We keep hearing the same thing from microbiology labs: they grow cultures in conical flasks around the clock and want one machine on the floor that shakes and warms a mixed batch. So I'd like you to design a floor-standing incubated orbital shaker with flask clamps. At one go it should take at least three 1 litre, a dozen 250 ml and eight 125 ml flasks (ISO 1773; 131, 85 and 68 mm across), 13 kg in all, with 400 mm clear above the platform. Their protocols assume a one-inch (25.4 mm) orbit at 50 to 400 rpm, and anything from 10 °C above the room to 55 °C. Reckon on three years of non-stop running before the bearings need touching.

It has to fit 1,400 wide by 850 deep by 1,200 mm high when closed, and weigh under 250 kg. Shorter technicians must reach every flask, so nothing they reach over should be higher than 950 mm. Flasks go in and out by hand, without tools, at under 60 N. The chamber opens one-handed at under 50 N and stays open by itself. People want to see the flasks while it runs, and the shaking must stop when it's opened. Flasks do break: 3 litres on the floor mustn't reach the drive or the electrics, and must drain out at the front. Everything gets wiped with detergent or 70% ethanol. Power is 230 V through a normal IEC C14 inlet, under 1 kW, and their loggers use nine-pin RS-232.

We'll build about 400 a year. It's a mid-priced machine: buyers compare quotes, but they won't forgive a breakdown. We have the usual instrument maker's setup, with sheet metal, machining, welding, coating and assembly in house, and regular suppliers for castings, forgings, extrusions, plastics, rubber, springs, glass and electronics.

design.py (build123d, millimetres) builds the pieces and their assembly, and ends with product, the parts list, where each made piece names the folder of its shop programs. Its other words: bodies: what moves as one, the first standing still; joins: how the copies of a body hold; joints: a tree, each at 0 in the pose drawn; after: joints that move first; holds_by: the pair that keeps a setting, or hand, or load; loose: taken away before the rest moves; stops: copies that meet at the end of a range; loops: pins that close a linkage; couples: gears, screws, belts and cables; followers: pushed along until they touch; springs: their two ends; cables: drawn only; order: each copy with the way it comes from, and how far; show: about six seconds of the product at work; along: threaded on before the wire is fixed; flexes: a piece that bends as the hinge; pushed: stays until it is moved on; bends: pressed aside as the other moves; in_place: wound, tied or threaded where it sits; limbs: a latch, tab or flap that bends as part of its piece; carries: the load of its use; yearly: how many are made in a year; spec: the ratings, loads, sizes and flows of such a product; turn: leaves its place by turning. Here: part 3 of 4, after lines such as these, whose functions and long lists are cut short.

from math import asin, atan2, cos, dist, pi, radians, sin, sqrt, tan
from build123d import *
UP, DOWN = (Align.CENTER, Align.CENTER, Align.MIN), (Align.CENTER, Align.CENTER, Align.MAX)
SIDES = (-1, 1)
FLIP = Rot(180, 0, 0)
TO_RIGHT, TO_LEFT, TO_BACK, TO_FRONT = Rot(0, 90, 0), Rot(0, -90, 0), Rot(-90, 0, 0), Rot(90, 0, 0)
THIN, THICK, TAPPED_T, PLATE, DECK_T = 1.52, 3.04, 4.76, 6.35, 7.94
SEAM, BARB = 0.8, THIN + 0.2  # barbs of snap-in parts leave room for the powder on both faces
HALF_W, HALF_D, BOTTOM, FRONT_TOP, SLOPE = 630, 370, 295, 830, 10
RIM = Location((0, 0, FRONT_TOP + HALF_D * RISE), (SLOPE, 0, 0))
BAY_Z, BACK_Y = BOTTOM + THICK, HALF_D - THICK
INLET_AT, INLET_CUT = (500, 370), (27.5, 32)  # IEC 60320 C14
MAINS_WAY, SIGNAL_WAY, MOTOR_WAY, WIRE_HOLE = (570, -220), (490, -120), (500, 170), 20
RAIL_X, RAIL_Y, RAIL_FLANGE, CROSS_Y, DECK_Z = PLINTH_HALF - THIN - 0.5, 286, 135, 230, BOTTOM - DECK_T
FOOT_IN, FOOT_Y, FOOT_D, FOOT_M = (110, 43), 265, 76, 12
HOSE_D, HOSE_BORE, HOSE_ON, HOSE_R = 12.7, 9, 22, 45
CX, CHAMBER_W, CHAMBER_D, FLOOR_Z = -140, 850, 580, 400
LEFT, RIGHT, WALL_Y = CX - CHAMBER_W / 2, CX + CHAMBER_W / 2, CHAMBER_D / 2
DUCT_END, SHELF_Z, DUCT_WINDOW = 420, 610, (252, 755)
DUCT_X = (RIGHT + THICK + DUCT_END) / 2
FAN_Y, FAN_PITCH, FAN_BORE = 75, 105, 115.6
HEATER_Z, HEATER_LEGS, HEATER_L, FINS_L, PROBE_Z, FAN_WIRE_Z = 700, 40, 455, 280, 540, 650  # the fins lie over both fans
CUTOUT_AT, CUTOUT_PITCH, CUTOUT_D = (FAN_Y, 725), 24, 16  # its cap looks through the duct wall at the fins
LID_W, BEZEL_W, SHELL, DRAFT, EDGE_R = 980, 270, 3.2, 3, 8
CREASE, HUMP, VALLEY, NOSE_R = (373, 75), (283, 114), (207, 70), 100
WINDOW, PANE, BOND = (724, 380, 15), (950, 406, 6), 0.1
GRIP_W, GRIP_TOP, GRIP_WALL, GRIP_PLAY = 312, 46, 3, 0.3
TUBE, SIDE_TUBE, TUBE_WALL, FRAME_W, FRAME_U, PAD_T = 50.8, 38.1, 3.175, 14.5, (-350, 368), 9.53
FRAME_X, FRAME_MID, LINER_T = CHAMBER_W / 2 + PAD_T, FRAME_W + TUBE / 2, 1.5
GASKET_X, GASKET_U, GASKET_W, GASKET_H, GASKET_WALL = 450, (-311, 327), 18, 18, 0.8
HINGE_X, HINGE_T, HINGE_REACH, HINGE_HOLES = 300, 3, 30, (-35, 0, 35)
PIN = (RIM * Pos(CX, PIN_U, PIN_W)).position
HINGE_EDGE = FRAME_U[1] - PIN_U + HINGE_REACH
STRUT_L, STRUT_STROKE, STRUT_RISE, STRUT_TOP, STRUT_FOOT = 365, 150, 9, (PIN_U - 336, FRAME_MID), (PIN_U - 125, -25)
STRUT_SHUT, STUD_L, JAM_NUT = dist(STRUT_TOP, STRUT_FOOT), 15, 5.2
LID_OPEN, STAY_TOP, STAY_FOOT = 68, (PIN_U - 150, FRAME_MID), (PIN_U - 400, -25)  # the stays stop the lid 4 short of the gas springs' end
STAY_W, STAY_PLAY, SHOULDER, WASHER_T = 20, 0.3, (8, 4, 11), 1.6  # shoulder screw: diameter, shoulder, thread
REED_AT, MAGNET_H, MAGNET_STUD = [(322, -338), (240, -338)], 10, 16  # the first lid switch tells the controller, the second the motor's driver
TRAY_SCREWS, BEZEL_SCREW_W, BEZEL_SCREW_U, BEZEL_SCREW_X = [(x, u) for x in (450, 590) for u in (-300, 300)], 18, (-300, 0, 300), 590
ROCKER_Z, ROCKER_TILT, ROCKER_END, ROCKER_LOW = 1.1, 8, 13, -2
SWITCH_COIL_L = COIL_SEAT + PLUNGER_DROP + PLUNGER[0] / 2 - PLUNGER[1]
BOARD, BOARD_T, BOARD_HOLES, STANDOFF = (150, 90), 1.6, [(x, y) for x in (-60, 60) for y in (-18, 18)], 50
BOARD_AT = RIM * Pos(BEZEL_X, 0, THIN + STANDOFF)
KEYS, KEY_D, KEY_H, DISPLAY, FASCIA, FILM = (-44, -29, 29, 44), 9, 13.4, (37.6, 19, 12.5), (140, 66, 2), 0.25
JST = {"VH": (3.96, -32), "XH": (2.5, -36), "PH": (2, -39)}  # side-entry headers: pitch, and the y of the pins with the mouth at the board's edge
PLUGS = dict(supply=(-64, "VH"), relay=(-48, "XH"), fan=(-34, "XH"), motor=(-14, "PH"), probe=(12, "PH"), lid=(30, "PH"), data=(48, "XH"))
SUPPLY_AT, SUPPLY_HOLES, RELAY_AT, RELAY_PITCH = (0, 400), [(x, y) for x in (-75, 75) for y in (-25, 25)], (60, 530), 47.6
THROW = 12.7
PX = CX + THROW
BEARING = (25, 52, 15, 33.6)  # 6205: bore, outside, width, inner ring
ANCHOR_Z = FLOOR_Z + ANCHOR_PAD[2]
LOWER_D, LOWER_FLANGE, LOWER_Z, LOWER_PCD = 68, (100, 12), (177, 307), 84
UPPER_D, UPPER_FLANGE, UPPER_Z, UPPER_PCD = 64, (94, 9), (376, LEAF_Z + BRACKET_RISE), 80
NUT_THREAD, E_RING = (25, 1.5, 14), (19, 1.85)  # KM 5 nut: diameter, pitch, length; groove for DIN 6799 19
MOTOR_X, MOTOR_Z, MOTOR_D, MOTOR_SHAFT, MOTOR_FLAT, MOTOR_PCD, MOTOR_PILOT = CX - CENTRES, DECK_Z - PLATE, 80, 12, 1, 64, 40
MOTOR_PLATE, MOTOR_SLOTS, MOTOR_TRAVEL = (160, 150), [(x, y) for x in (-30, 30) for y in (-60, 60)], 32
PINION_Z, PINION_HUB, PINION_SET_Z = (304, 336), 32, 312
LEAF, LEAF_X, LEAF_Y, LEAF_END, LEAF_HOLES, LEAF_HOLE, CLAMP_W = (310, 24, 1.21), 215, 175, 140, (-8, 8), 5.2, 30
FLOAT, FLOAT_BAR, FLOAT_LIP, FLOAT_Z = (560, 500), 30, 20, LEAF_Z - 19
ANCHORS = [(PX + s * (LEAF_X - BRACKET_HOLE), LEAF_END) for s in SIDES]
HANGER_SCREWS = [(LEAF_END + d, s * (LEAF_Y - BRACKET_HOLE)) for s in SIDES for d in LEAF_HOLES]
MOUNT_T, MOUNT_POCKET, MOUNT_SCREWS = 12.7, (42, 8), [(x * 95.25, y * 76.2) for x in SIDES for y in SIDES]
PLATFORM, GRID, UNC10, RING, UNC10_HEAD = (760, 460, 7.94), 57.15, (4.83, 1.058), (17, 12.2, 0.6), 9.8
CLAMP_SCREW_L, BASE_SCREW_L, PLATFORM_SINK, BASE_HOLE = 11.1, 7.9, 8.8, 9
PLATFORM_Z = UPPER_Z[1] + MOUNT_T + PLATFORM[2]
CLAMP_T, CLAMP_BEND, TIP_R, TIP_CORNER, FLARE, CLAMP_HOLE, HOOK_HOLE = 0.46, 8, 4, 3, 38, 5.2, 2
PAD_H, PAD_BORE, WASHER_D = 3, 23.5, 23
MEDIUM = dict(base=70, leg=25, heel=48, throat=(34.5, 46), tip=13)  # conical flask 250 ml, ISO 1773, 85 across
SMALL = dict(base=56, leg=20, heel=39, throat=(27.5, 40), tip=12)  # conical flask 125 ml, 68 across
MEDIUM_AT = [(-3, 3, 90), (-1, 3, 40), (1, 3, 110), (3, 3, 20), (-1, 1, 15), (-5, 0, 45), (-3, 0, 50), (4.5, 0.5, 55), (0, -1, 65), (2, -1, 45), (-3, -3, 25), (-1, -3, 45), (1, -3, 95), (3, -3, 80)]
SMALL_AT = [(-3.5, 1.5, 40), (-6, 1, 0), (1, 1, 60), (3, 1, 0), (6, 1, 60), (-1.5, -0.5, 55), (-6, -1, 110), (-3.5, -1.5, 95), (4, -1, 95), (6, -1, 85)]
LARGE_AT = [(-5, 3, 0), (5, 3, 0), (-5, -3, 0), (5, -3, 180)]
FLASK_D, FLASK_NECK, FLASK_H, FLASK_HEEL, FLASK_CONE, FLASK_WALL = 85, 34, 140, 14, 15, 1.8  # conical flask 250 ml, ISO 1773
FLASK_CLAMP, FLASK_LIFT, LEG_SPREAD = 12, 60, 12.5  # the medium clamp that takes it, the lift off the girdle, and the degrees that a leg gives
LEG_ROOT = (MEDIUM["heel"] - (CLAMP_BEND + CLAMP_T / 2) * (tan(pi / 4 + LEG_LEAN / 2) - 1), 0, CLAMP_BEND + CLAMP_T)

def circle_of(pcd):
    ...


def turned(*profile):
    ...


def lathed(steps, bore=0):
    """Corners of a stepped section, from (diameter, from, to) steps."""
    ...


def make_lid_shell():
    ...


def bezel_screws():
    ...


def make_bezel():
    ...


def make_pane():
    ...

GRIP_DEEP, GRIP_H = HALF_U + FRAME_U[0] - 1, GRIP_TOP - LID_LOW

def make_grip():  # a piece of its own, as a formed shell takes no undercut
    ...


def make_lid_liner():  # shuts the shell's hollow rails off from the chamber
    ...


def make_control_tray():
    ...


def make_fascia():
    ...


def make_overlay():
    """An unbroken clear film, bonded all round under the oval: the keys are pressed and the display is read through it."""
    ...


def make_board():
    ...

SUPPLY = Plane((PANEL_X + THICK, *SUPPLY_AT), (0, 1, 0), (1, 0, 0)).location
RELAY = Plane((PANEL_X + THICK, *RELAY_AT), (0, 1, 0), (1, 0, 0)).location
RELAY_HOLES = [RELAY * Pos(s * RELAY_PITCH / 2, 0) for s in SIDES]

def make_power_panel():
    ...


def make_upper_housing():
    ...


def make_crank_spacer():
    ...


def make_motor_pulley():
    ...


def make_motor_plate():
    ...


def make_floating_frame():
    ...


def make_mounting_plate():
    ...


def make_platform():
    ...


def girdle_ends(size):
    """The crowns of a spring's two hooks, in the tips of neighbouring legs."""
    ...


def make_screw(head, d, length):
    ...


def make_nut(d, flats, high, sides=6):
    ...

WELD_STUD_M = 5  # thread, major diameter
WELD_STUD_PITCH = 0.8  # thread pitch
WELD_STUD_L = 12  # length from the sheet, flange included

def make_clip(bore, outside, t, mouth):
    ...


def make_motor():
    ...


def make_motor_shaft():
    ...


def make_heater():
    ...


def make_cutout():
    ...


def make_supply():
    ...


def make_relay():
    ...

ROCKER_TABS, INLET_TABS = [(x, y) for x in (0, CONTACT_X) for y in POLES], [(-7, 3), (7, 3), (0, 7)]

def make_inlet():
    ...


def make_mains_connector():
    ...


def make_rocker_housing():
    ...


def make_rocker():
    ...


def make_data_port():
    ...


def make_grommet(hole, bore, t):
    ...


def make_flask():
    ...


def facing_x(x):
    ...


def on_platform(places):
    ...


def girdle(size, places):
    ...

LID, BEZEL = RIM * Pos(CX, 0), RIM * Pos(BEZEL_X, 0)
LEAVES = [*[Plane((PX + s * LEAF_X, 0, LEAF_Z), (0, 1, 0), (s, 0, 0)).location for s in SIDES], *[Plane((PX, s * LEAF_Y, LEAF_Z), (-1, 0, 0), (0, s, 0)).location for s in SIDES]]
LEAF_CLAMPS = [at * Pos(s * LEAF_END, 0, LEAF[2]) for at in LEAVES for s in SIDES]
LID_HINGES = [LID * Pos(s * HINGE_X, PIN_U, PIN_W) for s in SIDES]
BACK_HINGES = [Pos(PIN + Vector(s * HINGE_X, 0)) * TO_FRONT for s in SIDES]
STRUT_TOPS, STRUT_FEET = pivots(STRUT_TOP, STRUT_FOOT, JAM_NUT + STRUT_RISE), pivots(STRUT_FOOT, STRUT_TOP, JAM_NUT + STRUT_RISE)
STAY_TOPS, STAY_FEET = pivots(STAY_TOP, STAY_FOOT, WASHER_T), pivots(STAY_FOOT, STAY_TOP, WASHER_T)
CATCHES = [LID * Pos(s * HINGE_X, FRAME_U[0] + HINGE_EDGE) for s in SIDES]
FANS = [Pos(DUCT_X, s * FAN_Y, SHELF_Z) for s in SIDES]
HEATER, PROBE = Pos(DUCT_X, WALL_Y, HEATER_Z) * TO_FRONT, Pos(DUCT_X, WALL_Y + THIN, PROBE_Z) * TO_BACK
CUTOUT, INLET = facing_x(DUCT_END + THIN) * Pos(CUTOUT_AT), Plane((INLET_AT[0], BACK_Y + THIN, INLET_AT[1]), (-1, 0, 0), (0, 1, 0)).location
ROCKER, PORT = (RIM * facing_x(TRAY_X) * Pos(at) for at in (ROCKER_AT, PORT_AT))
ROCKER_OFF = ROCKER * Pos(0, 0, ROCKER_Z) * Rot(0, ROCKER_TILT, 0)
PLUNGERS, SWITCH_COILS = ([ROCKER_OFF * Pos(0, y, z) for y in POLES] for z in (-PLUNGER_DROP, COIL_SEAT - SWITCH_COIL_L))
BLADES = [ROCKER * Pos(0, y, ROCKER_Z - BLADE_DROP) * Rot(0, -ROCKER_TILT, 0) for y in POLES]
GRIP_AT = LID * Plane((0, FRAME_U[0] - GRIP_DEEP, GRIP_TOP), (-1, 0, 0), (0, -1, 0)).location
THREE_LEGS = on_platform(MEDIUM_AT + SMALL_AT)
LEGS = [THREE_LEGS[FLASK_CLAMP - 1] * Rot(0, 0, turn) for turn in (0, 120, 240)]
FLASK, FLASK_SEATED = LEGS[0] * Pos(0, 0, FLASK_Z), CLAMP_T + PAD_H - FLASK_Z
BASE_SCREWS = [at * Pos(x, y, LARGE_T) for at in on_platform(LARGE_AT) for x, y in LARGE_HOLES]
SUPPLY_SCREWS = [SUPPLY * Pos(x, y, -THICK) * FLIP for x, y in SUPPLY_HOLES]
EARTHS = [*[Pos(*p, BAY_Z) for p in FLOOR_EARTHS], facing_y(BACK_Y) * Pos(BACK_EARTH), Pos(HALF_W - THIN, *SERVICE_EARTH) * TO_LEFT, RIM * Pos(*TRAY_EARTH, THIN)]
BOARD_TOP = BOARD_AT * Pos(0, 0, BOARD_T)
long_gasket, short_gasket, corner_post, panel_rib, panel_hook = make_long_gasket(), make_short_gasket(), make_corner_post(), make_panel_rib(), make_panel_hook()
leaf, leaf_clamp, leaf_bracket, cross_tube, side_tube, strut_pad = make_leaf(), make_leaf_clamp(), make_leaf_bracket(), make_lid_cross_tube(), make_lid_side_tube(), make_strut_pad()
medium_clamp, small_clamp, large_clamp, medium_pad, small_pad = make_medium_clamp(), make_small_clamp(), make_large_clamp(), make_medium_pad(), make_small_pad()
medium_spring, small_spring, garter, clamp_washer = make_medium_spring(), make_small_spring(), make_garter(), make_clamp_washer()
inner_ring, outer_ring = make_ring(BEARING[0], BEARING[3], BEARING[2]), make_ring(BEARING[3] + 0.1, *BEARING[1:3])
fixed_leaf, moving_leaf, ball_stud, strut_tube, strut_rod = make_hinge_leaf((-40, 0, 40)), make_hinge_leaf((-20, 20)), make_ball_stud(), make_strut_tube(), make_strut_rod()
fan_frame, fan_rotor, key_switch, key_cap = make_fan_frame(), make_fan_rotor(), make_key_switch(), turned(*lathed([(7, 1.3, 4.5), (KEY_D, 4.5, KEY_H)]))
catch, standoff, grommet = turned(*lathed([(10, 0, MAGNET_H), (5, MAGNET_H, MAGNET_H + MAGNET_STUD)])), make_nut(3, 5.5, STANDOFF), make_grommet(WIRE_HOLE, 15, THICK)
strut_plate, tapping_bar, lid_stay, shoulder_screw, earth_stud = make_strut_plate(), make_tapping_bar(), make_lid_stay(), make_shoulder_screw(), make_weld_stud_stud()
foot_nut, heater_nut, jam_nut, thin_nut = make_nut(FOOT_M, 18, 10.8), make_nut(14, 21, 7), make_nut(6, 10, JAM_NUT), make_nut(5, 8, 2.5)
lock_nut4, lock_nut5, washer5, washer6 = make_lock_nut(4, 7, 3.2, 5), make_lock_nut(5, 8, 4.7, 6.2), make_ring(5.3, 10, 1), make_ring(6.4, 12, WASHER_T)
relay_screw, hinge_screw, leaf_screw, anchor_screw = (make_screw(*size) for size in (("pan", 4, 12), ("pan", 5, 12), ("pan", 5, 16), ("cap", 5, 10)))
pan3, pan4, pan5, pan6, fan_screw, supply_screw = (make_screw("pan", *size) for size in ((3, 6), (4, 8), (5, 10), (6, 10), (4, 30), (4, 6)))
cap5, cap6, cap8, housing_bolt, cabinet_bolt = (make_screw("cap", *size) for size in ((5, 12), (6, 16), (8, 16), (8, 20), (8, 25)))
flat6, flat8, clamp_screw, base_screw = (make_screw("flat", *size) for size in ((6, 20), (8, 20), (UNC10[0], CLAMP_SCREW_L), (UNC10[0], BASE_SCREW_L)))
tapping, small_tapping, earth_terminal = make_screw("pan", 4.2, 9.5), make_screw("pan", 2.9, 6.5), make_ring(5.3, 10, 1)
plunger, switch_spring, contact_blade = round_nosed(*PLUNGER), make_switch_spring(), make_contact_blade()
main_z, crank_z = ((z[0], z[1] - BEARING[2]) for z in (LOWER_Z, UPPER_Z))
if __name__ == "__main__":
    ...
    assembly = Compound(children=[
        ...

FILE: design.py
        Pos(MOTOR_X, 0, MOTOR_Z) * make_motor_plate(),  # Motor plate-1
        Pos(MOTOR_X, 0, MOTOR_Z) * make_motor(),  # Motor-1
        Pos(MOTOR_X, 0, MOTOR_Z) * make_motor_shaft(),  # Motor shaft-1
        *[Pos(MOTOR_X + x, y, DECK_Z) * cap5 for x, y in circle_of(MOTOR_PCD)],  # Motor screw

        *[Pos(MOTOR_X + x, y, MOTOR_Z) * FLIP * washer6 for x, y in MOTOR_SLOTS],  # Tension washer
        *[Pos(MOTOR_X + x, y, MOTOR_Z - WASHER_T) * FLIP * cap6 for x, y in MOTOR_SLOTS],  # Tension screw
        Pos(MOTOR_X, 0) * make_motor_pulley(),  # Motor pulley-1
        Pos(MOTOR_X - MOTOR_SHAFT / 2 + MOTOR_FLAT - 10, 0, PINION_SET_Z) * TO_LEFT * make_screw("set", 5, 10),  # Pulley set screw-1
        Pos(PX, 0) * make_upper_housing(),  # Upper housing-1
        *[Pos(PX, 0, z) * inner_ring for z in crank_z],  # Crank bearing inner
        *[Pos(PX, 0, z) * outer_ring for z in crank_z],  # Crank bearing outer
        Pos(PX, 0, UPPER_Z[0] + BEARING[2]) * make_crank_spacer(),  # Crank spacer-1
        Pos(PX, 0, UPPER_Z[1] + 0.08) * make_clip(E_RING[0], 37, 1.75, 16),  # E-ring-1
        Pos(PX, 0, FLOAT_Z) * make_floating_frame(),  # Floating frame-1
        *[at * leaf for at in LEAVES],  # Flexure leaf
        *[at * leaf_clamp for at in LEAF_CLAMPS],  # Leaf clamp
        *[at * Pos(x, 0, THICK) * leaf_screw for at in LEAF_CLAMPS for x in LEAF_HOLES],  # Leaf screw
        *[at * Pos(x, 0, -LEAF[2] - THICK) * FLIP * lock_nut5 for at in LEAF_CLAMPS for x in LEAF_HOLES],  # Leaf nut
        *[Location((PX + s * LEAF_X, LEAF_END, ANCHOR_Z), (0, 0, 90 + 90 * s)) * leaf_bracket for s in SIDES],  # Leaf bracket
        *[Location((PX + LEAF_END, s * LEAF_Y, UPPER_Z[1]), (0, 0, -90 * s)) * FLIP * leaf_bracket for s in SIDES],  # Leaf bracket
        *[Pos(x, y + d, ANCHOR_Z + THICK) * anchor_screw for x, y in ANCHORS for d in LEAF_HOLES],  # Anchor screw
        *[Pos(PX + x, y, UPPER_Z[1] - THICK) * FLIP * cap5 for x, y in HANGER_SCREWS],  # Bracket screw
        Pos(PX, 0, UPPER_Z[1]) * make_mounting_plate(),  # Mounting plate-1
        *[Pos(PX + x, y, UPPER_Z[1] + MOUNT_T) * flat6 for x, y in circle_of(UPPER_PCD)],  # Flange screw
        Pos(PX, 0, PLATFORM_Z) * make_platform(),  # Platform-1
        *[Pos(PX + x, y, PLATFORM_Z) * flat8 for x, y in MOUNT_SCREWS],  # Platform screw
        *[at * medium_clamp for at in on_platform(MEDIUM_AT)],  # Medium clamp
        *[at * small_clamp for at in on_platform(SMALL_AT)],  # Small clamp
        *[at * large_clamp for at in on_platform(LARGE_AT)],  # Large clamp
        *[at * Pos(0, 0, CLAMP_T) * medium_pad for at in on_platform(MEDIUM_AT)],  # Medium pad
        *[at * Pos(0, 0, CLAMP_T) * small_pad for at in on_platform(SMALL_AT)],  # Small pad
        *[at * medium_spring for at in girdle(MEDIUM, MEDIUM_AT)],  # Medium girdle spring
        *[at * small_spring for at in girdle(SMALL, SMALL_AT)],  # Small girdle spring
        *[at * garter for at in on_platform(LARGE_AT)],  # Garter spring
        *[at * Pos(0, 0, CLAMP_T) * clamp_washer for at in THREE_LEGS],  # Clamp washer
        *[at * Pos(0, 0, CLAMP_T + PAD_H) * clamp_screw for at in THREE_LEGS],  # Clamp screw
        *[at * base_screw for at in BASE_SCREWS],  # Base screw
        FLASK * make_flask(),  # Flask-1
        *[RIM * Location((CX, u, 0), (0, 0, turn)) * long_gasket for u, turn in zip(GASKET_U, (0, 180))],  # Long gasket
        *[RIM * Location((CX + s * GASKET_X, sum(GASKET_U) / 2, 0), (0, 0, 90 * s)) * short_gasket for s in SIDES],  # Short gasket
        LID * make_lid_shell(),  # Lid shell-1
        LID * Pos(0, 0, VALLEY[1] + BOND) * make_pane(),  # Window-1
        LID * Pos(0, 0, FRAME_W + TUBE) * make_lid_liner(),  # Lid liner-1
        GRIP_AT * make_grip(),  # Lid grip-1
        *[LID * Location((0, u - s * TUBE / 2, FRAME_MID), (0, 0, 90 * s)) * cross_tube for s, u in zip(SIDES, FRAME_U)],  # Lid cross tube
        *[LID * Location((s * (FRAME_X + SIDE_TUBE / 2), sum(FRAME_U) / 2, FRAME_MID), (0, 90 + 90 * s, 0)) * side_tube for s in SIDES],  # Lid side tube
        *[LID * facing_x(s * (FRAME_X - PAD_T / 2) - PAD_T / 2) * Pos(p) * strut_pad for s in SIDES for p in (STRUT_TOP, STAY_TOP)],  # Strut pad
        *[LID * Location((s * HINGE_X, u - t * HINGE_EDGE, FRAME_W + TUBE_WALL), (0, 0, 90 - 90 * s)) * tapping_bar for t, u in zip(SIDES, FRAME_U) for s in SIDES],  # Tapping bar
        *[at * catch for at in CATCHES],  # Catch magnet
        *[at * Pos(0, 0, FRAME_W) * FLIP * thin_nut for at in CATCHES],  # Catch nut
        *[RIM * Pos(*p, FRAME_W - 3) * Cylinder(5, 3, align=UP) for p in REED_AT],  # Lid magnet
        *[at * fixed_leaf for at in BACK_HINGES],  # Hinge fixed leaf
        *[at * moving_leaf for at in LID_HINGES],  # Hinge moving leaf
        *[at * Pos(x, -HINGE_REACH, -HINGE_T / 2) * FLIP * hinge_screw for at in BACK_HINGES + LID_HINGES for x in HINGE_HOLES],  # Hinge screw
        *[at * Pos(0, 0, -STRUT_RISE) * ball_stud for at in STRUT_FEET + STRUT_TOPS],  # Ball stud
        *[at * strut_rod for at in STRUT_FEET],  # Gas spring rod
        *[at * strut_tube for at in STRUT_TOPS],  # Gas spring tube
        *[at * Pos(0, 0, -STRUT_RISE - JAM_NUT) * jam_nut for at in STRUT_FEET + STRUT_TOPS],  # Stud nut
        *[at * Pos(0, 0, STAY_PLAY) * lid_stay for at in STAY_TOPS],  # Lid stay
        *[at * FLIP * washer6 for at in STAY_FEET + STAY_TOPS],  # Stay washer
        *[at * shoulder_screw for at in STAY_FEET + STAY_TOPS],  # Stay screw
        BEZEL * make_bezel(),  # Bezel-1
        *[BEZEL * at * tapping for at in bezel_screws()],  # Bezel screw
        BEZEL * Pos(0, 0, VALLEY[1] - SHELL - FILM) * make_overlay(),  # Keypad overlay-1
        BEZEL * Pos(0, 0, VALLEY[1] - SHELL - FILM - FASCIA[2]) * make_fascia(),  # Display fascia-1
        BEZEL * make_control_tray(),  # Control tray-1
        *[RIM * Pos(x, u, THIN) * tapping for x, u in TRAY_SCREWS],  # Tray screw
        BOARD_AT * make_board(),  # Control board-1
        *[BEZEL * Pos(x, y, THIN) * standoff for x, y in BOARD_HOLES],  # Standoff
        *[at * pan3 for x, y in BOARD_HOLES for at in (BEZEL * Pos(x, y) * FLIP, BOARD_TOP * Pos(x, y))],  # Board screw
        BOARD_TOP * Box(*DISPLAY, align=UP),  # Display-1
        *[BOARD_TOP * Pos(x, 0) * key_switch for x in KEYS],  # Key switch
        *[BOARD_TOP * Pos(x, 0) * key_cap for x in KEYS],  # Key cap
        ROCKER * make_rocker_housing(),  # Mains switch-1
        ROCKER_OFF * make_rocker(),  # Mains rocker-1
        *[at * plunger for at in PLUNGERS],  # Rocker plunger
        *[at * switch_spring for at in SWITCH_COILS],  # Plunger spring
        *[at * contact_blade for at in BLADES],  # Contact blade
        PORT * make_data_port(),  # Data port-1
        *[RIM * Pos(p) * turned(*lathed([(9.9, -25, -5), (10.8, -5, -BARB), (9.9, -BARB, 0), (14, 0, 5)])) for p in REED_AT],  # Lid switch
        *[at * grommet for at in (RIM * Pos(*MAINS_WAY, THIN), RIM * Pos(*SIGNAL_WAY, THIN), Pos(*MOTOR_WAY, BAY_Z))],  # Grommet
        Pos(DUCT_X, WALL_Y + THIN, FAN_WIRE_Z) * TO_BACK * make_grommet(12, 5, THIN),  # Fan grommet-1
        *[at * fan_frame for at in FANS],  # Fan frame
        *[at * Pos(0, 0, 1.5) * fan_rotor for at in FANS],  # Fan rotor
        *[at * Pos(x, y, 25) * fan_screw for at in FANS for x, y in circle_of(FAN_PITCH * sqrt(2))],  # Fan screw
        HEATER * make_heater(),  # Heater-1
        *[HEATER * Pos(s * HEATER_LEGS / 2, 0, -THIN) * FLIP * heater_nut for s in SIDES],  # Heater nut
        CUTOUT * make_cutout(),  # Thermal cut-out-1
        *[CUTOUT * Pos(s * CUTOUT_PITCH / 2, 0, 0.7) * small_tapping for s in SIDES],  # Cut-out screw
        PROBE * turned(*lathed([(4, -70, -10), (8, -10, 0), (14, 0, 6), (6, 6, 20)])),  # Temperature probe-1
        PROBE * Pos(0, 0, -THIN) * FLIP * make_nut(8, 13, 4),  # Probe nut-1
        Location() * make_power_panel(),  # Power panel-1
        SUPPLY * make_supply(),  # Power supply-1
        *[at * supply_screw for at in SUPPLY_SCREWS],  # Supply screw
        RELAY * make_relay(),  # Heater relay-1
        *[at * Pos(0, 0, 3) * relay_screw for at in RELAY_HOLES],  # Relay screw
        *[at * Pos(0, 0, -THICK) * FLIP * lock_nut4 for at in RELAY_HOLES],  # Relay nut
        INLET * make_inlet(),  # Mains inlet-1
        INLET * make_mains_connector(),  # Mains connector-1
        *[at * earth_stud for at in EARTHS],  # Earth stud
        *[at * Pos(0, 0, 1) * earth_terminal for at in EARTHS],  # Earth terminal
        *[at * Pos(0, 0, 2) * washer5 for at in EARTHS],  # Earth washer
        *[at * Pos(0, 0, 3) * lock_nut5 for at in EARTHS],  # Earth nut
    ])


# ---------------------------------------------------------------- the product

def each(name, last, first=1):
    return [f"{name}-{k}" for k in range(first, last + 1)]


def some(name, *numbers):
    return [f"{name}-{k}" for k in numbers]


def spot(at, *offset_by):
    return list((at * Pos(*offset_by)).position) if offset_by else list(at.position)


def made(name, material, finish, **more):
    return {name: {"folder": name.lower().replace(" ", "_"), "material": material, "finish": finish, **more}}


def bought(name, material, finish, grams, **more):
    return {"bought": name, "material": material, "finish": finish, "grams": grams, **more}


def thread(male, d, pitch, z0, z1, at=(0, 0)):
    return {"male": male, "d": d, "pitch": pitch, "from": [*at, z0], "to": [*at, z1]}


def put(copies, way=(0, 0, 1), travel=700, *further):
    """A step of assembly; further: more straight moves on the way out."""
    copies = [copies] if isinstance(copies, str) else copies
    return {"put": copies, "path": [[travel * v for v in way], *further]} if further else {"put": copies, "from": list(way), "travel": travel}


def group(name, first, *steps):
    return {"group": name, "steps": [{"put": [first] if isinstance(first, str) else first}, *steps]}


def earthing(studs, way, *further):
    return [put(some(name, *studs), way, 20, *further) for name in ("Earth terminal", "Earth washer", "Earth nut")]


def wire(finish, d, *points):
    ways = [(Vector(b) - Vector(a)).normalized() for a, b in zip([points[0], *points], [*points[1:], points[-1]])]
    return {"d": d, "finish": finish + " plastic", "through": [["frame", list(p), list(w)] for p, w in zip(points, ways)]}


def lead(at, x, y, z, out=20):
    """A terminal, and a point that the wire leaves it toward."""
    return [spot(at, x, y, z), spot(at, x, y, z + out)]


def up_the_way(k, way=MAINS_WAY):
    return [spot(RIM, way[0] + 4.5 * cos(k * pi / 3), way[1] + 4.5 * sin(k * pi / 3), w) for w in (-60, -15, 15)]


def to_board(k, plug, pin=0):
    x, series = PLUGS[plug]
    (pitch, y), edge = JST[series], -BOARD[1] / 2
    return [*up_the_way(k, SIGNAL_WAY), *[spot(BOARD_TOP, x + pitch * pin, *p) for p in ((edge - 41, 0), (edge - 5, 3.5), (y, 0))]]


def behind(z):
    return [[DUCT_END + 60, 335, z], [560, 200, z]]


def terminal(k):
    return lead(SUPPLY, 99, -49.75 + 9.5 * k, 19.5, 30)


X, Y, Z, OUT = (1, 0, 0), (0, 1, 0), (0, 0, 1), [0, 0, 700]
LEFTWARD, FRONTWARD, DOWNWARD = (-1, 0, 0), (0, -1, 0), (0, 0, -1)
UNDER = [120, 0, 0], [0, 0, -280]  # past the side rail's flange, and out under the plinth
U, W = (0, cos(radians(SLOPE)), sin(radians(SLOPE))), (0, -sin(radians(SLOPE)), cos(radians(SLOPE)))
NOT_U, NOT_W = [-v for v in U], [-v for v in W]
STEEL, MILD, SPRING, ALUMINIUM = "steel DC01", "mild steel S235", "stainless spring steel 301", "aluminium 6063-T6"
CREAM, BLUE, WHITE, GREY, BLACK = "#cfceb9 paint", "#101c30 paint", "#ecece6 paint", "#8c9092 plastic", "#1c1c1e paint"
MOTOR, STRUT = "brushless DC motor 24 V 150 W, 2000 rpm, with built-in driver, speed pulses, brake and an enable input that brakes when open", "gas spring 6/15, stroke 150, length 365, 150 N, ball sockets with long M6 studs"
HINGE, FAN, SWITCH = "swaged butt hinge 100 x 80 x 3, stainless", "axial fan 120 x 120 x 25, 24 V 4 W, 135 m3/h", "mains rocker switch 250 V 16 A, two poles, snap-in, 5 N"
TACT = "tact switch 12 x 12 with round cap, 2.5 N"
N_MEDIUM, N_SMALL, N_LARGE = len(MEDIUM_AT), len(SMALL_AT), len(LARGE_AT)
CLAMPS = each("Medium clamp", N_MEDIUM) + each("Small clamp", N_SMALL)
PADS = each("Medium pad", N_MEDIUM) + each("Small pad", N_SMALL)
GIRDLES = each("Medium girdle spring", 3 * N_MEDIUM) + each("Small girdle spring", 3 * N_SMALL)
WASHERS, CLAMP_SCREWS = each("Clamp washer", len(THREE_LEGS)), each("Clamp screw", len(THREE_LEGS)) + each("Base screw", len(BASE_SCREWS))
LID_FRAME = each("Lid cross tube", 2) + each("Lid side tube", 2)
RINGS, ROCKER_WIRES = [lead(at, 5, 0, 1.5, 30) for at in EARTHS], [lead(ROCKER, x, y, -25, -25)[::-1] for x, y in ROCKER_TABS]
MOTOR_RUN = [[MOTOR_X + MOTOR_D / 2, 0, 200], [MOTOR_X + 100, 60, 200], [MOTOR_WAY[0] - 80, MOTOR_WAY[1], 210]]
LIFTING = [[0, 44], [0.3, 16], [2, 15], [10, 6], [20, -3], [40, -14], [LID_OPEN, -26]]
LID_ACT = {"joint": "lid", "grip": "Lid grip-1", "at": spot(GRIP_AT, 0, GRIP_WALL, -GRIP_DEEP / 2), "hold": "Cabinet-1", "by": [*each("Gas spring tube", 2), *each("Catch magnet", 2)], "source": "worked"}
HOLDER, HOLDER_GIRDLE = CLAMPS[FLASK_CLAMP - 1], GIRDLES[3 * FLASK_CLAMP - 3:3 * FLASK_CLAMP]
HOOKED = {name: (f"leg {k}", f"leg {k % 3 + 1}") for k, name in enumerate(HOLDER_GIRDLE, 1)}
FLASK_ACT = {"joint": "flask", "grip": "Flask-1", "at": spot(FLASK, FLASK_NECK / 2, 0, FLASK_H - 15), "hold": "Platform-1", "by": [HOLDER, *HOLDER_GIRDLE], "source": "worked"}
SWITCH_INSIDE = [*each("Rocker plunger", 2), *each("Plunger spring", 2), *each("Contact blade", 2)]

product = {
    "name": "Floor-standing incubated orbital shaker",
    "yearly": 400,
    "pieces": {
        **made("Deck", MILD, BLUE), **made("Side rail", MILD, BLUE), **made("Cross plate", MILD, BLUE), **made("Plinth cover", STEEL, BLUE),
        **made("Cabinet", STEEL, CREAM), **made("Cabinet floor", STEEL, CREAM), **made("Rim", STEEL, CREAM), **made("Hinge bar", STEEL, CREAM), **made("Panel tab", MILD, CREAM),
        **made("Corner post", STEEL, CREAM), **made("Panel seat", STEEL, CREAM), **made("Panel rib", STEEL, CREAM), **made("Panel hook", STEEL, CREAM),
        **made("Service panel", STEEL, CREAM), **made("Back panel", STEEL, CREAM), **made("Handle surround", "ABS", "#151618 plastic"),
        **made("Liner", STEEL, WHITE), **made("Liner front", STEEL, WHITE), **made("Duct wall", STEEL, WHITE), **made("Baffle frame", STEEL, WHITE), **made("Baffle", STEEL, WHITE), **made("Fan shelf", MILD, WHITE),
        **made("Strut plate", MILD, WHITE), **made("Chamber floor", STEEL, WHITE), **made("Spill collar", MILD, WHITE), **made("Bearer", STEEL, WHITE),
        **made("Hatch rim", STEEL, WHITE), **made("Hatch tab", MILD, WHITE, folder="panel_tab"), **made("Drive cover", STEEL, WHITE), **made("Anchor pad", MILD, WHITE),
        **made("Drain stub", "stainless steel 304", "stainless steel"), **made("Breather tube", "stainless steel 304", "stainless steel"),
        **{name: entry for side in ("Long", "Back", "Short", "Duct") for name, entry in made(f"{side} insulation", "foam", "#d8c87a plastic").items()},
        **made("Main spacer", MILD, "blackened steel"), **made("Crank spacer", MILD, "blackened steel"), **made("Hub spacer", "steel C45", "blackened steel"),
        **made("Lower housing", "aluminium 6061-T6", "aluminium"), **made("Upper housing", "steel C45", "zinc steel"), **made("Eccentric shaft", "alloy steel 42CrMo4", "blackened steel"),
        **made("Counterweighted pulley", "cast iron", "blackened steel"), **made("Motor pulley", "aluminium 6061-T6", "aluminium"), **made("Motor plate", MILD, "zinc steel"),
        **made("Floating frame", STEEL, BLACK), **made("Flexure leaf", SPRING, "stainless steel"), **made("Leaf clamp", STEEL, "zinc steel"), **made("Leaf bracket", STEEL, "zinc steel"),
        **made("Mounting plate", "aluminium 6061-T6", BLACK), **made("Platform", "aluminium 6061-T6", "black anodised aluminium"),
        **made("Medium clamp", SPRING, "stainless steel", flexible=True), **made("Small clamp", SPRING, "stainless steel", flexible=True), **made("Large clamp", SPRING, "stainless steel", flexible=True),
        **made("Medium pad", "rubber EPDM", "black rubber"), **made("Small pad", "rubber EPDM", "black rubber"),
        **made("Medium girdle spring", SPRING, "stainless steel"), **made("Small girdle spring", SPRING, "stainless steel"),
        **made("Long gasket", "silicone", "black rubber", tube=GASKET_W), **made("Short gasket", "silicone", "black rubber", tube=GASKET_W),
        **made("Lid shell", "ABS", GREY), **made("Window", "PC", "clear"), **made("Lid grip", "ABS", GREY), **made("Lid liner", "ABS", GREY), **made("Lid stay", "stainless steel 304", "stainless steel"),
        **made("Lid cross tube", ALUMINIUM, "#8c9092 paint"), **made("Lid side tube", ALUMINIUM, "#8c9092 paint"), **made("Strut pad", "aluminium 6061-T6", "#8c9092 paint"), **made("Tapping bar", "aluminium 6061-T6", "#8c9092 paint"),
        **made("Bezel", "ABS V0", GREY), **made("Display fascia", "ABS", "black plastic"), **made("Keypad overlay", "PET", "clear", flexible=True), **made("Control tray", STEEL, CREAM),
        **made("Control board", "FR4", "green plastic"), **made("Power panel", "aluminium 5052-H32", "aluminium"),
        # Screws of drive, hinges and stays that have no lock nut go in with medium thread-locker
        **{name: {"bought": size} for size, names in {
            "ISO7045 M3x6": ["Board screw"], "ISO7045 M4x6": ["Supply screw"], "ISO7045 M4x8": ["Panel screw", "Hatch screw"], "ISO7045 M4x12": ["Relay screw"], "ISO7045 M4x30": ["Fan screw"],
            "ISO7045 M5x10": ["Cover screw"], "ISO7045 M5x12": ["Hinge screw"], "ISO7045 M5x16": ["Leaf screw"], "ISO7045 M6x10": ["Baffle screw"],
            "ISO4762 M5x12": ["Motor screw", "Bracket screw"], "ISO4762 M5x10": ["Anchor screw"], "ISO4762 M6x16": ["Tension screw"], "ISO4762 M8x16": ["Deck bolt"], "ISO4762 M8x20": ["Housing bolt"], "ISO4762 M8x25": ["Cabinet bolt"],
            "ISO10642 M6x20": ["Flange screw"], "ISO10642 M8x20": ["Platform screw"], "ISO4026 M8x12": ["Hub set screw"], "ISO4026 M5x10": ["Pulley set screw"],
            "TAPPING 4.2x9.5": ["Surround screw", "Bezel screw", "Tray screw"], "TAPPING 2.9x6.5": ["Cut-out screw"],
            "ISO4032 M12": ["Foot nut"], "ISO4032 M6": ["Stud nut"], "ISO10511 M4": ["Relay nut"], "ISO7040 M5": ["Leaf nut", "Earth nut"],
            "ISO7089 M5": ["Earth washer"], "ISO7089 M6": ["Tension washer", "Stay washer"], "ISO4035 M5": ["Catch nut"], "ISO4035 M14x1.5": ["Heater nut"], "ISO4035 M8": ["Probe nut"], "MAGNET 10x3": ["Lid magnet"]}.items() for name in names},
        **{f"{place} bearing {ring}": bought("ball bearing 6205-2RS C3, 25 x 52 x 15", "bearing steel 100Cr6", "bright steel", grams) for place in ("Main", "Crank") for ring, grams in (("inner", 42), ("outer", 88))},
        "Foot": bought("levelling foot M12 x 70, steel base 76", "zinc steel", "chrome", 300, threads=[thread(True, FOOT_M, 1.75, 30, 100)]),
        "Hinge nut": bought("square weld nut DIN 928 M5, unplated", MILD, "bright steel", 2, threads=[thread(False, 5, 0.8, 0, 4.2)]),
        "Bearer nut": bought("square weld nut DIN 928 M8, unplated", MILD, "bright steel", 7, threads=[thread(False, 8, 1.25, 0, 6.5)]),
        "Baffle nut": bought("square weld nut DIN 928 M6, unplated", MILD, "bright steel", 3, threads=[thread(False, 6, 1, 0, 5)]),
        "Hole plug": bought("snap-in blanking plug for a 16 hole", "pa66", "black plastic", 1),
        "E-ring": bought("E-clip DIN 6799, groove 19 x 1.85, for a shaft of 25", "spring steel", "blackened steel", 8),
        "Shaft nut": bought("self-locking slotted shaft nut M25 x 1.5, 38 x 9", "steel", "zinc steel", 37, threads=[thread(False, *NUT_THREAD[:2], 0, 9)]),
        "Drain hose": bought("silicone hose 9 x 12.7, 325 long", "silicone", "white rubber", 21, flexible=True, tube=HOSE_D),
        "Hose clip": bought("ear clip for a 12.7 hose, stainless", "stainless steel", "stainless steel", 3),
        "Drain plug": bought("barbed hose plug for a 9 bore", "pp", "black plastic", 2),
        "Shaft key": bought("feather key 10 x 8, 32 long, round ends", "steel C45", "bright steel", 19),
        "Belt": bought("V-belt Z, 10 x 6, inside length 1000", "rubber", "black rubber", 61, flexible=True),
        "Motor": bought(MOTOR, "aluminium", "black paint", 2200, threads=[thread(False, 5, 0.8, 0, -10, p) for p in circle_of(MOTOR_PCD)]),
        "Motor shaft": bought(MOTOR, "steel", "bright steel", 70),
        "Garter spring": bought("garter spring 6.5 x 0.7, ring 115, with screwed joiner, stainless", "stainless steel", "stainless steel", 26),
        "Clamp washer": bought("countersunk washer no. 10, 23 x 3, stainless", "stainless steel", "stainless steel", 9),
        "Base screw": bought("countersunk screw 10-24 x 5/16, cross recess, nylon patch, stainless", "stainless steel", "stainless steel", 1.5, threads=[thread(True, *UNC10, -2.5, -BASE_SCREW_L)]),
        "Clamp screw": bought("countersunk screw 10-24 x 7/16, cross recess, nylon patch, stainless", "stainless steel", "stainless steel", 1.9, threads=[thread(True, *UNC10, -2.5, -CLAMP_SCREW_L)]),
        "Catch magnet": bought("pot magnet 10 x 10 with M5 stud, 22 N", "steel", "zinc steel", 9, threads=[thread(True, 5, 0.8, MAGNET_H, MAGNET_H + MAGNET_STUD)]),
        "Stay screw": bought("shoulder screw 8 x 4, M6 x 11, class 12.9, nickel plated", "alloy steel, hardened", "nickel", 9, threads=[thread(True, 6, 1, 0, -SHOULDER[2])]),
        "Hinge fixed leaf": bought(HINGE, "stainless steel", "stainless steel", 115), "Hinge moving leaf": bought(HINGE, "stainless steel", "stainless steel", 95),
        "Ball stud": bought(STRUT, "zinc steel", "zinc steel", 6, threads=[thread(True, 6, 1, 0, -STUD_L)]),
        "Gas spring rod": bought(STRUT, "steel C35", "chrome", 47), "Gas spring tube": bought(STRUT, MILD, "black paint", 90),
        "Standoff": bought("brass spacer M3, 50 long, tapped at both ends", "brass", "brass", 10, threads=[thread(False, 3, 0.5, 0, 8), thread(False, 3, 0.5, STANDOFF, STANDOFF - 8)]),
        "Display": bought("LED display, three digits 14 mm, red, 5 V 0.3 W, on a socket", "epoxy", "#a01020 plastic", 8),
        "Key switch": bought(TACT, "pa66", "black plastic", 1), "Key cap": bought(TACT, "abs", "#5a6a80 plastic", 0.6),
        "Mains switch": bought(SWITCH, "pa66", "black plastic", 12), "Mains rocker": bought(SWITCH, "pa66", "white plastic", 4),
        "Rocker plunger": bought(SWITCH, "pa66", "white plastic", 0.05), "Plunger spring": bought(SWITCH, "spring steel", "bright steel", 0.1), "Contact blade": bought(SWITCH, "brass", "silver", 0.8),
        "Flask": bought("conical flask 250 ml, narrow neck, ISO 1773, 85 x 140", "borosilicate glass 3.3", "clear", 115, prop=True),
        "Data port": bought("D-sub socket DE-9, snap-in, with RS-232 lead", "zinc steel", "zinc steel", 12),
        "Lid switch": bought("reed switch 5 V 10 mA, snap-in barrel 10 mm", "pa66", "white plastic", 5),
        "Grommet": bought("rubber grommet for a 20 mm hole, 20 x 15, 3 mm panel", "rubber", "black rubber", 2, flexible=True),
        "Fan grommet": bought("rubber grommet for a 12 mm hole, 12 x 5, 1.5 mm panel", "rubber", "black rubber", 1, flexible=True),
        "Fan frame": bought(FAN, "pbt, glass-filled", "black plastic", 100), "Fan rotor": bought(FAN, "pbt, glass-filled", "dark grey plastic", 70),
        "Heater": bought("finned tubular heating element 230 V 600 W, moving air, U 40 x 460, M14", "stainless steel 321", "stainless steel", 600,
                         threads=[thread(True, 14, 1.5, -15, 0, (s * HEATER_LEGS / 2, 0)) for s in SIDES]),

        "Thermal cut-out": bought("bimetal disc thermal cut-out, 80 C, opens when hot, manual reset, 10 A", "phenolic", "black plastic", 6),
        "Temperature probe": bought("Pt1000 air temperature sensor 4 x 60, M8", "stainless steel", "stainless steel", 20, threads=[thread(True, 8, 1.25, 0, -10)]),
        "Power supply": bought("enclosed power supply 24 V 200 W, 8.8 A, 215 x 115 x 30", "aluminium", "aluminium", 660, threads=[thread(False, 4, 0.7, 0, 4, p) for p in SUPPLY_HOLES]),
        "Heater relay": bought("solid state relay 10 A, 24 to 380 V AC, control 3 to 32 V DC", "pbt", "black plastic", 100),
        "Mains inlet": bought("IEC appliance inlet C14, 10 A, with fuse, snap-in, 1.5 to 2 mm panel", "pa6", "black plastic", 17),  # the fuse is 8 A
        "Mains connector": bought("cord set with angled IEC C13 connector and moulded strain relief, 10 A", "pvc", "black plastic", 30),
        # The powder is masked in threads, round the earth studs and under the heater's nuts
        "Earth stud": bought("weld stud M5 x 12, ISO 13918 PT, steel 4.8, copper plated", MILD, "copper plated steel", 1.62, threads=[thread(True, WELD_STUD_M, WELD_STUD_PITCH, 2, WELD_STUD_L)]),
        "Earth terminal": bought("earth ring terminal M5, bare", "tinned copper", "tin", 0.5),
    },
    "bodies": {
        "frame": ["Deck-1"],
        "crank": ["Eccentric shaft-1", "Shaft nut-1", "Main spacer-1", "Crank spacer-1", "Hub spacer-1", "Shaft key-1", "Counterweighted pulley-1", "Hub set screw-1", "E-ring-1", *each("Main bearing inner", 2), *each("Crank bearing inner", 2)],
        "motor": ["Motor shaft-1", "Motor pulley-1", "Pulley set screw-1"],
        "floating frame": ["Floating frame-1", *some("Flexure leaf", 3, 4), *some("Leaf clamp", 1, 3, 6, 8), *[f"Leaf {part}-{k}" for part in ("screw", "nut") for k in (1, 2, 5, 6, 11, 12, 15, 16)]],
        "platform": ["Platform-1", "Mounting plate-1", "Upper housing-1", *each("Crank bearing outer", 2), *each("Flange screw", 4), *each("Platform screw", 4),
                     *some("Leaf bracket", 3, 4), *each("Bracket screw", 4), *some("Leaf clamp", 5, 7), *[f"Leaf {part}-{k}" for part in ("screw", "nut") for k in (9, 10, 13, 14)],
                     *CLAMPS, *PADS, *GIRDLES, *WASHERS, *CLAMP_SCREWS, *each("Large clamp", N_LARGE), *each("Garter spring", N_LARGE)],
        "lid": ["Lid shell-1", "Window-1", "Lid grip-1", "Lid liner-1", *each("Lid magnet", 2), *LID_FRAME, *each("Strut pad", 4), *each("Tapping bar", 4), *each("Catch magnet", 2), *each("Catch nut", 2),
                *each("Hinge moving leaf", 2), *each("Hinge screw", 12, 7), *[f"{name}-{k}" for name in ("Ball stud", "Stud nut", "Stay washer", "Stay screw") for k in (3, 4)]],
        **{f"{part} {k}": [f"{name}-{k}"] for part, name in (("rod", "Gas spring rod"), ("tube", "Gas spring tube"), ("stay", "Lid stay"), ("fan", "Fan rotor")) for k in (1, 2)},
        **{f"key {k}": [f"Key cap-{k}"] for k in range(1, 5)},
        "rocker": ["Mains rocker-1", *each("Plunger spring", 2)],
        **{f"{part} {k}": [f"{name}-{k}"] for part, name in (("plunger", "Rocker plunger"), ("blade", "Contact blade")) for k in (1, 2)},
        "flask": ["Flask-1"],
    },
    "joins": [
        # MIG fillets on the plinth; TIG stitches and spots on the cabinet, tight seams on chamber and lid frame; nuts and studs by resistance and discharge
        *[[a, "Deck-1", "weld"] for a in each("Side rail", 2) + each("Cross plate", 2)], *[[a, b, "weld"] for a in each("Cross plate", 2) for b in each("Side rail", 2)],
        *[[a, b, "weld"] for a in ("Cabinet floor-1", "Baffle frame-1", "Duct wall-1", "Fan shelf-1", "Rim-1") for b in ("Liner-1", "Liner front-1")],
        *[[a, b, "weld"] for a in ("Chamber floor-1", "Fan shelf-1", "Rim-1") for b in ("Baffle frame-1", "Duct wall-1")], ["Liner front-1", "Liner-1", "weld"], ["Cabinet floor-1", "Duct wall-1", "weld"],
        *[[a, "Chamber floor-1", "weld"] for a in ("Liner-1", "Liner front-1", "Drain stub-1", *each("Bearer", 2), *each("Hatch rim", 2), *each("Anchor pad", 2))], ["Hatch rim-1", "Hatch rim-2", "weld"],
        *[[f"Hatch tab-{k}", f"Hatch rim-{1 + (k < 3)}", "weld"] for k in range(1, 5)], *[[a, "Cabinet floor-1", "weld"] for a in each("Bearer", 2) + each("Corner post", 2)],
        *[[a, "Service panel-1", "weld"] for a in each("Panel rib", 2) + each("Panel hook", 2)],
        *[[a, "Liner-1", "weld"] for a in each("Strut plate", 2) + each("Breather tube", 2)], *[[a, "Baffle frame-1", "weld"] for a in each("Strut plate", 4, 3) + each("Baffle nut", 4)],
        *[[a, "Hinge bar-1", "weld"] for a in each("Hinge nut", 6)], *[[f"Bearer nut-{k}", f"Bearer-{1 + (k < 4)}", "weld"] for k in range(1, 7)],
        *[[b, a, "weld"] for a, b in zip(each("Earth stud", 5), ("Cabinet floor-1", "Cabinet floor-1", "Back panel-1", "Service panel-1", "Control tray-1"))],
        *[[a, "Cabinet-1", "weld"] for a in ("Cabinet floor-1", "Rim-1", "Hinge bar-1", "Panel seat-1", *each("Corner post", 2))], ["Hinge bar-1", "Rim-1", "weld"],
        *[[a, "Hinge bar-1", "weld"] for a in each("Panel tab", 5)], *[[a, "Cabinet floor-1", "weld"] for a in each("Panel tab", 10, 6)], ["Spill collar-1", "Drive cover-1", "weld"],
        *[[a, b, "weld"] for a in LID_FRAME[:2] for b in LID_FRAME[2:]], *[[f"{a}-{k}", f"{b}-{(k + 1) // 2}", "weld"] for a, b in (("Strut pad", "Lid side tube"), ("Tapping bar", "Lid cross tube")) for k in range(1, 5)],
        # Lid liner and window lie on an unbroken bead of elastic adhesive, whose thickness is left out
        *[[f"{side} insulation-1", wall, "glue"] for side, wall in (("Long", "Liner front-1"), ("Back", "Liner-1"), ("Short", "Liner-1"), ("Duct", "Duct wall-1"))],
        *[[a, "Rim-1", "glue"] for a in each("Long gasket", 2) + each("Short gasket", 2)], *[[a, "Lid liner-1", "glue"] for a in ("Lid shell-1", *LID_FRAME)], ["Window-1", "Lid shell-1", "glue"],
        ["Lid grip-1", "Lid cross tube-1", "glue"], ["Lid magnet-1", "Lid side tube-2", "glue"], ["Lid magnet-2", "Lid cross tube-1", "glue"], ["Keypad overlay-1", "Bezel-1", "glue"], ["Display fascia-1", "Keypad overlay-1", "glue"], *[[a, b, "glue"] for a, b in zip(PADS, CLAMPS)],
        *[[a, "Control board-1", "solder"] for a in ("Display-1", *each("Key switch", 4))],
        *[[f"{size} bearing outer-{k}", housing_name, "press"] for size, housing_name in (("Main", "Lower housing-1"), ("Crank", "Upper housing-1")) for k in (1, 2)],
        ["Hole plug-1", "Cabinet-1", "snap"], ["Mains inlet-1", "Back panel-1", "snap"], ["Mains switch-1", "Control tray-1", "snap"], ["Data port-1", "Control tray-1", "snap"], ["Lid switch-1", "Rim-1", "snap"], ["Lid switch-2", "Rim-1", "snap"],
        ["E-ring-1", "Eccentric shaft-1", "snap"], ["Hose clip-1", "Drain hose-1", "clamp"], ["Drain hose-1", "Drain stub-1", "press"], ["Drain plug-1", "Drain hose-1", "press"],
        ["Mains connector-1", "Mains inlet-1", "press"],  # it holds by its contacts' friction and pulls out by hand
    ],
    "joints": [
        {"name": "motor", "type": "hinge", "on": "frame", "moves": "motor", "at": [MOTOR_X, 0, MOTOR_Z], "axis": Z},
        {"name": "crank", "type": "hinge", "on": "frame", "moves": "crank", "at": [CX, 0, LOWER_Z[1]], "axis": Z},
        {"name": "sway", "type": "slide", "on": "frame", "moves": "floating frame", "at": spot(LEAVES[0]), "axis": X, "range": [-2 * THROW, 0], "flexes": "Flexure leaf-1"},
        {"name": "surge", "type": "slide", "on": "floating frame", "moves": "platform", "at": spot(LEAVES[2]), "axis": Y, "range": [-THROW, THROW], "flexes": "Flexure leaf-3"},
        {"name": "lid", "type": "hinge", "on": "frame", "moves": "lid", "at": list(PIN), "axis": LEFTWARD, "range": [0, LID_OPEN], "holds_by": ["Gas spring tube-1", "Gas spring rod-1"]},
        *[{"name": f"strut swing {k}", "type": "hinge", "on": "frame", "moves": f"rod {k}", "at": spot(at), "axis": X} for k, at in enumerate(STRUT_FEET, 1)],
        *[{"name": f"strut stroke {k}", "type": "slide", "on": f"rod {k}", "moves": f"tube {k}", "at": spot(at, 190, 0, 0), "axis": list(at.x_axis.direction),
           "range": [STRUT_L - STRUT_STROKE - STRUT_SHUT, STRUT_L - STRUT_SHUT]} for k, at in enumerate(STRUT_FEET, 1)],
        *[{"name": f"stay swing {k}", "type": "hinge", "on": "lid", "moves": f"stay {k}", "at": spot(at, 0, 0, 2), "axis": X} for k, at in enumerate(STAY_TOPS, 1)],
        *[{"name": f"fan {k}", "type": "hinge", "on": "frame", "moves": f"fan {k}", "at": spot(at, 0, 0, 12), "axis": Z} for k, at in enumerate(FANS, 1)],
        *[{"name": f"key {k}", "type": "slide", "on": "frame", "moves": f"key {k}", "at": spot(BOARD_TOP, x, 0, 3), "axis": NOT_W, "range": [0, 0.3]} for k, x in enumerate(KEYS, 1)],
        {"name": "rocker", "type": "hinge", "on": "frame", "moves": "rocker", "at": spot(ROCKER_OFF), "axis": W, "range": [-2 * ROCKER_TILT, 0], "holds_by": ["Rocker plunger-1", "Contact blade-1"]},
        *[{"name": f"blade {k}", "type": "hinge", "on": "frame", "moves": f"blade {k}", "at": spot(at), "axis": W, "range": [0, 2 * ROCKER_TILT]} for k, at in enumerate(BLADES, 1)],
        *[{"name": f"plunger {k}", "type": "slide", "on": "rocker", "moves": f"plunger {k}", "at": spot(at, 0, 0, 3), "axis": list(at.z_axis.direction), "range": [-0.2, 1]} for k, at in enumerate(PLUNGERS, 1)],
        {"name": "flask", "type": "slide", "on": "platform", "moves": "flask", "at": spot(FLASK), "axis": Z, "range": [FLASK_SEATED, FLASK_LIFT], "loose": True, "after": {"lid": LID_OPEN}},
    ],
    "limbs": [{"name": f"leg {k}", "of": HOLDER, "box": [[x0, y0, LEG_ROOT[2]], [x1, y1, MEDIUM["throat"][1] + MEDIUM["tip"]]], "at": spot(at, *LEG_ROOT), "axis": list(at.y_axis.direction), "range": [0, LEG_SPREAD]}
              for k, (at, (x0, y0, x1, y1)) in enumerate(zip(LEGS, ((0, -15, 50, 15), (-50, 0, 0, 50), (-50, -50, 0, 0))), 1)],
    "followers": [*[{"joint": f"leg {k}", "between": [f"leg {k}", "Flask-1"], "toward": -1} for k in (1, 2, 3)],
                  *[{"joint": f"blade {k}", "between": [f"Contact blade-{k}", "Mains rocker-1"], "pushed": True} for k in (1, 2)],
                  *[{"joint": f"plunger {k}", "between": [f"Rocker plunger-{k}", f"Contact blade-{k}"], "toward": -1} for k in (1, 2)]],
    "bends": [[name, "Flask-1"] for name in HOLDER_GIRDLE],
    "stops": [{"joint": "lid", "at": 0, "between": ["Catch magnet-1", "Rim-1"]}, {"joint": "lid", "at": LID_OPEN, "between": ["Lid stay-1", "Stay screw-1"]},
              *[{"joint": "rocker", "at": at, "between": ["Mains rocker-1", "Mains switch-1"]} for at in (0, -2 * ROCKER_TILT)],
              {"joint": "flask", "at": FLASK_SEATED, "between": ["Flask-1", PADS[FLASK_CLAMP - 1]]}],
    "loops": [{"between": ["platform", "crank"], "at": [PX, 0, sum(UPPER_Z) / 2], "axis": Z},
              *[{"between": [f"tube {k}", "lid"], "at": spot(at), "axis": X} for k, at in enumerate(STRUT_TOPS, 1)],
              *[{"between": [f"stay {k}", "frame"], "type": "slot", "at": spot(at, 0, 0, 2), "axis": X, "along": list(at.x_axis.direction)} for k, at in enumerate(STAY_FEET, 1)]],
    "couples": [{"follows": "crank", "drive": "motor", "between": ["Counterweighted pulley-1", "Motor pulley-1"], "belt": "Belt-1"}],
    "springs": [  # the leaves only guide; the first pair is clamped straight with the crank to the right and bends 25.4 one way, the second 12.7 each way
        *[{"copy": f"Flexure leaf-{k}", "from": [a, spot(at, LEAF_END, 0, 0)], "to": [b, spot(at, -LEAF_END, 0, 0)]}
          for k, at, (a, b) in zip(range(1, 5), LEAVES, 2 * [("frame", "floating frame")] + 2 * [("floating frame", "platform")])],
        *[{"copy": name, "from": [a, spot(at)], "to": [b, spot(at, 0, 0, dist(*girdle_ends(size)))]}
          for name, (at, size) in zip(GIRDLES, [(at, size) for size, places in ((MEDIUM, MEDIUM_AT), (SMALL, SMALL_AT)) for at in girdle(size, places)])
          for a, b in [HOOKED.get(name, ("platform", "platform"))]],
        *[{"copy": f"Plunger spring-{k}", "from": ["rocker", spot(at, 0, 0, SWITCH_COIL_L)], "to": [f"plunger {k}", spot(at)]} for k, at in enumerate(SWITCH_COILS, 1)],
    ],
    "cables": [
        wire("black", 7, spot(INLET, 0, -36, 12), spot(INLET, 0, -80, 12), [INLET_AT[0] - 30, 400, 100], [300, 400, 4], [-400, 330, 4], [-900, 100, 4]),  # mains cord
        *[wire(colour, 2.5, *lead(INLET, *INLET_TABS[k], -32, -30), [590, 100 + 10 * k, 600], *up_the_way(k), *ROCKER_WIRES[k]) for k, colour in enumerate(("brown", "blue"))],
        *[wire(colour, 2.5, *terminal(k), *up_the_way(k + 2), *ROCKER_WIRES[k + 2]) for k, colour in enumerate(("brown", "blue"))],
        wire("green", 2.5, *lead(INLET, *INLET_TABS[2], -32, -30), *RINGS[0][::-1]),
        *[wire("green", 2.5, *run, *RINGS[1][::-1]) for run in (terminal(2), RINGS[2], RINGS[3], [*RINGS[4], *up_the_way(4)[::-1], [600, 60, 600]])],
        wire("brown", 2.5, *terminal(0), *lead(RELAY, -22, -12.7, 23)[::-1]),
        wire("brown", 2.5, *lead(RELAY, -22, 12.7, 23), *lead(CUTOUT, 0, -6, 20, 40)[::-1]),
        wire("brown", 2.5, *lead(CUTOUT, 0, 6, 20, 40), behind(CUTOUT_AT[1])[0], *lead(HEATER, -HEATER_LEGS / 2, 0, -34, -15)[::-1]),
        wire("blue", 2.5, *lead(HEATER, HEATER_LEGS / 2, 0, -34, -15), *behind(HEATER_Z), *terminal(1)[::-1]),
        *[wire(colour, 1.6, *terminal(k), *to_board(4 + pin, "supply", pin)) for pin, (k, colour) in enumerate(((6, "red"), (3, "black")))],
        *[wire(colour, 2.5, *MOTOR_RUN, [MOTOR_WAY[0] + dx, MOTOR_WAY[1], 270], [MOTOR_WAY[0] + dx, MOTOR_WAY[1], 320], *terminal(k)[::-1]) for k, dx, colour in ((7, 3, "red"), (4, -3, "black"))],
        wire("grey", 3.5, *MOTOR_RUN, [MOTOR_WAY[0], MOTOR_WAY[1] + 3, 270], [MOTOR_WAY[0], MOTOR_WAY[1] + 3, 320], [580, 100, 450], *to_board(6, "motor")),
        *[wire(colour, 1.6, *lead(RELAY, 22, 12.7 * s, 23, 40), *to_board(7, "relay", pin)) for pin, (s, colour) in enumerate(zip(SIDES, ("red", "black")))],
        *[wire(colour, 1.6, spot(at, 2 * pin, 60, 20), spot(at, 2 * pin, 75, 40), *[[DUCT_X + 2 * pin - 1, WALL_Y + y, FAN_WIRE_Z] for y in (-12, 20)], *behind(FAN_WIRE_Z), *to_board(8, "fan", 2 * k + pin))
          for k, at in enumerate(FANS) for pin, colour in enumerate(("red", "black"))],
        *[wire("white", 1.6, *lead(PROBE, pin, 0, 20), *behind(PROBE_Z), *to_board(9, "probe", pin)) for pin in (0, 1)],
        *[wire("white", 1.6, *lead(RIM * Pos(REED_AT[0]), pin, 0, -25, -15), spot(RIM, 480, REED_AT[0][1], -70), *to_board(9.5, "lid", pin)) for pin in (0, 1)],
        wire("grey", 3.5, *MOTOR_RUN, [MOTOR_WAY[0], MOTOR_WAY[1] - 3, 270], [MOTOR_WAY[0], MOTOR_WAY[1] - 3, 320], [580, 100, 450],
             spot(RIM, 480, -345, -100), spot(RIM, 300, -345, -90), *lead(RIM * Pos(REED_AT[1]), 0, 0, -25, -15)[::-1]),  # the driver's enable lead, which bypasses the board
        wire("grey", 3.5, *lead(PORT, 0, 0, -16, -20), *to_board(0, "data")[3:]),
    ],
    "order": [
        {"put": ["Deck-1"]}, put(each("Side rail", 2), DOWNWARD, 30), put("Cross plate-1", FRONTWARD, 100), put("Cross plate-2", Y, 100),
        put(each("Foot nut", 4), DOWNWARD, 30), put(each("Foot", 4), DOWNWARD, 50),
        group("baffle frame", "Baffle frame-1", put(each("Baffle nut", 4) + each("Strut plate", 4, 3), X, 30)), group("hinge bar", "Hinge bar-1", put(each("Hinge nut", 6), FRONTWARD, 30)),
        group("rear bearer", "Bearer-1", put(each("Bearer nut", 6, 4), Z, 30)), group("front bearer", "Bearer-2", put(each("Bearer nut", 3), Z, 30)),
        group("floor", "Chamber floor-1", put("Drain stub-1", DOWNWARD, 30), put("Hatch rim-1", Z, 30), put("Hatch rim-2", Z, 30), put(each("Hatch tab", 4) + each("Anchor pad", 2), Z, 30)),
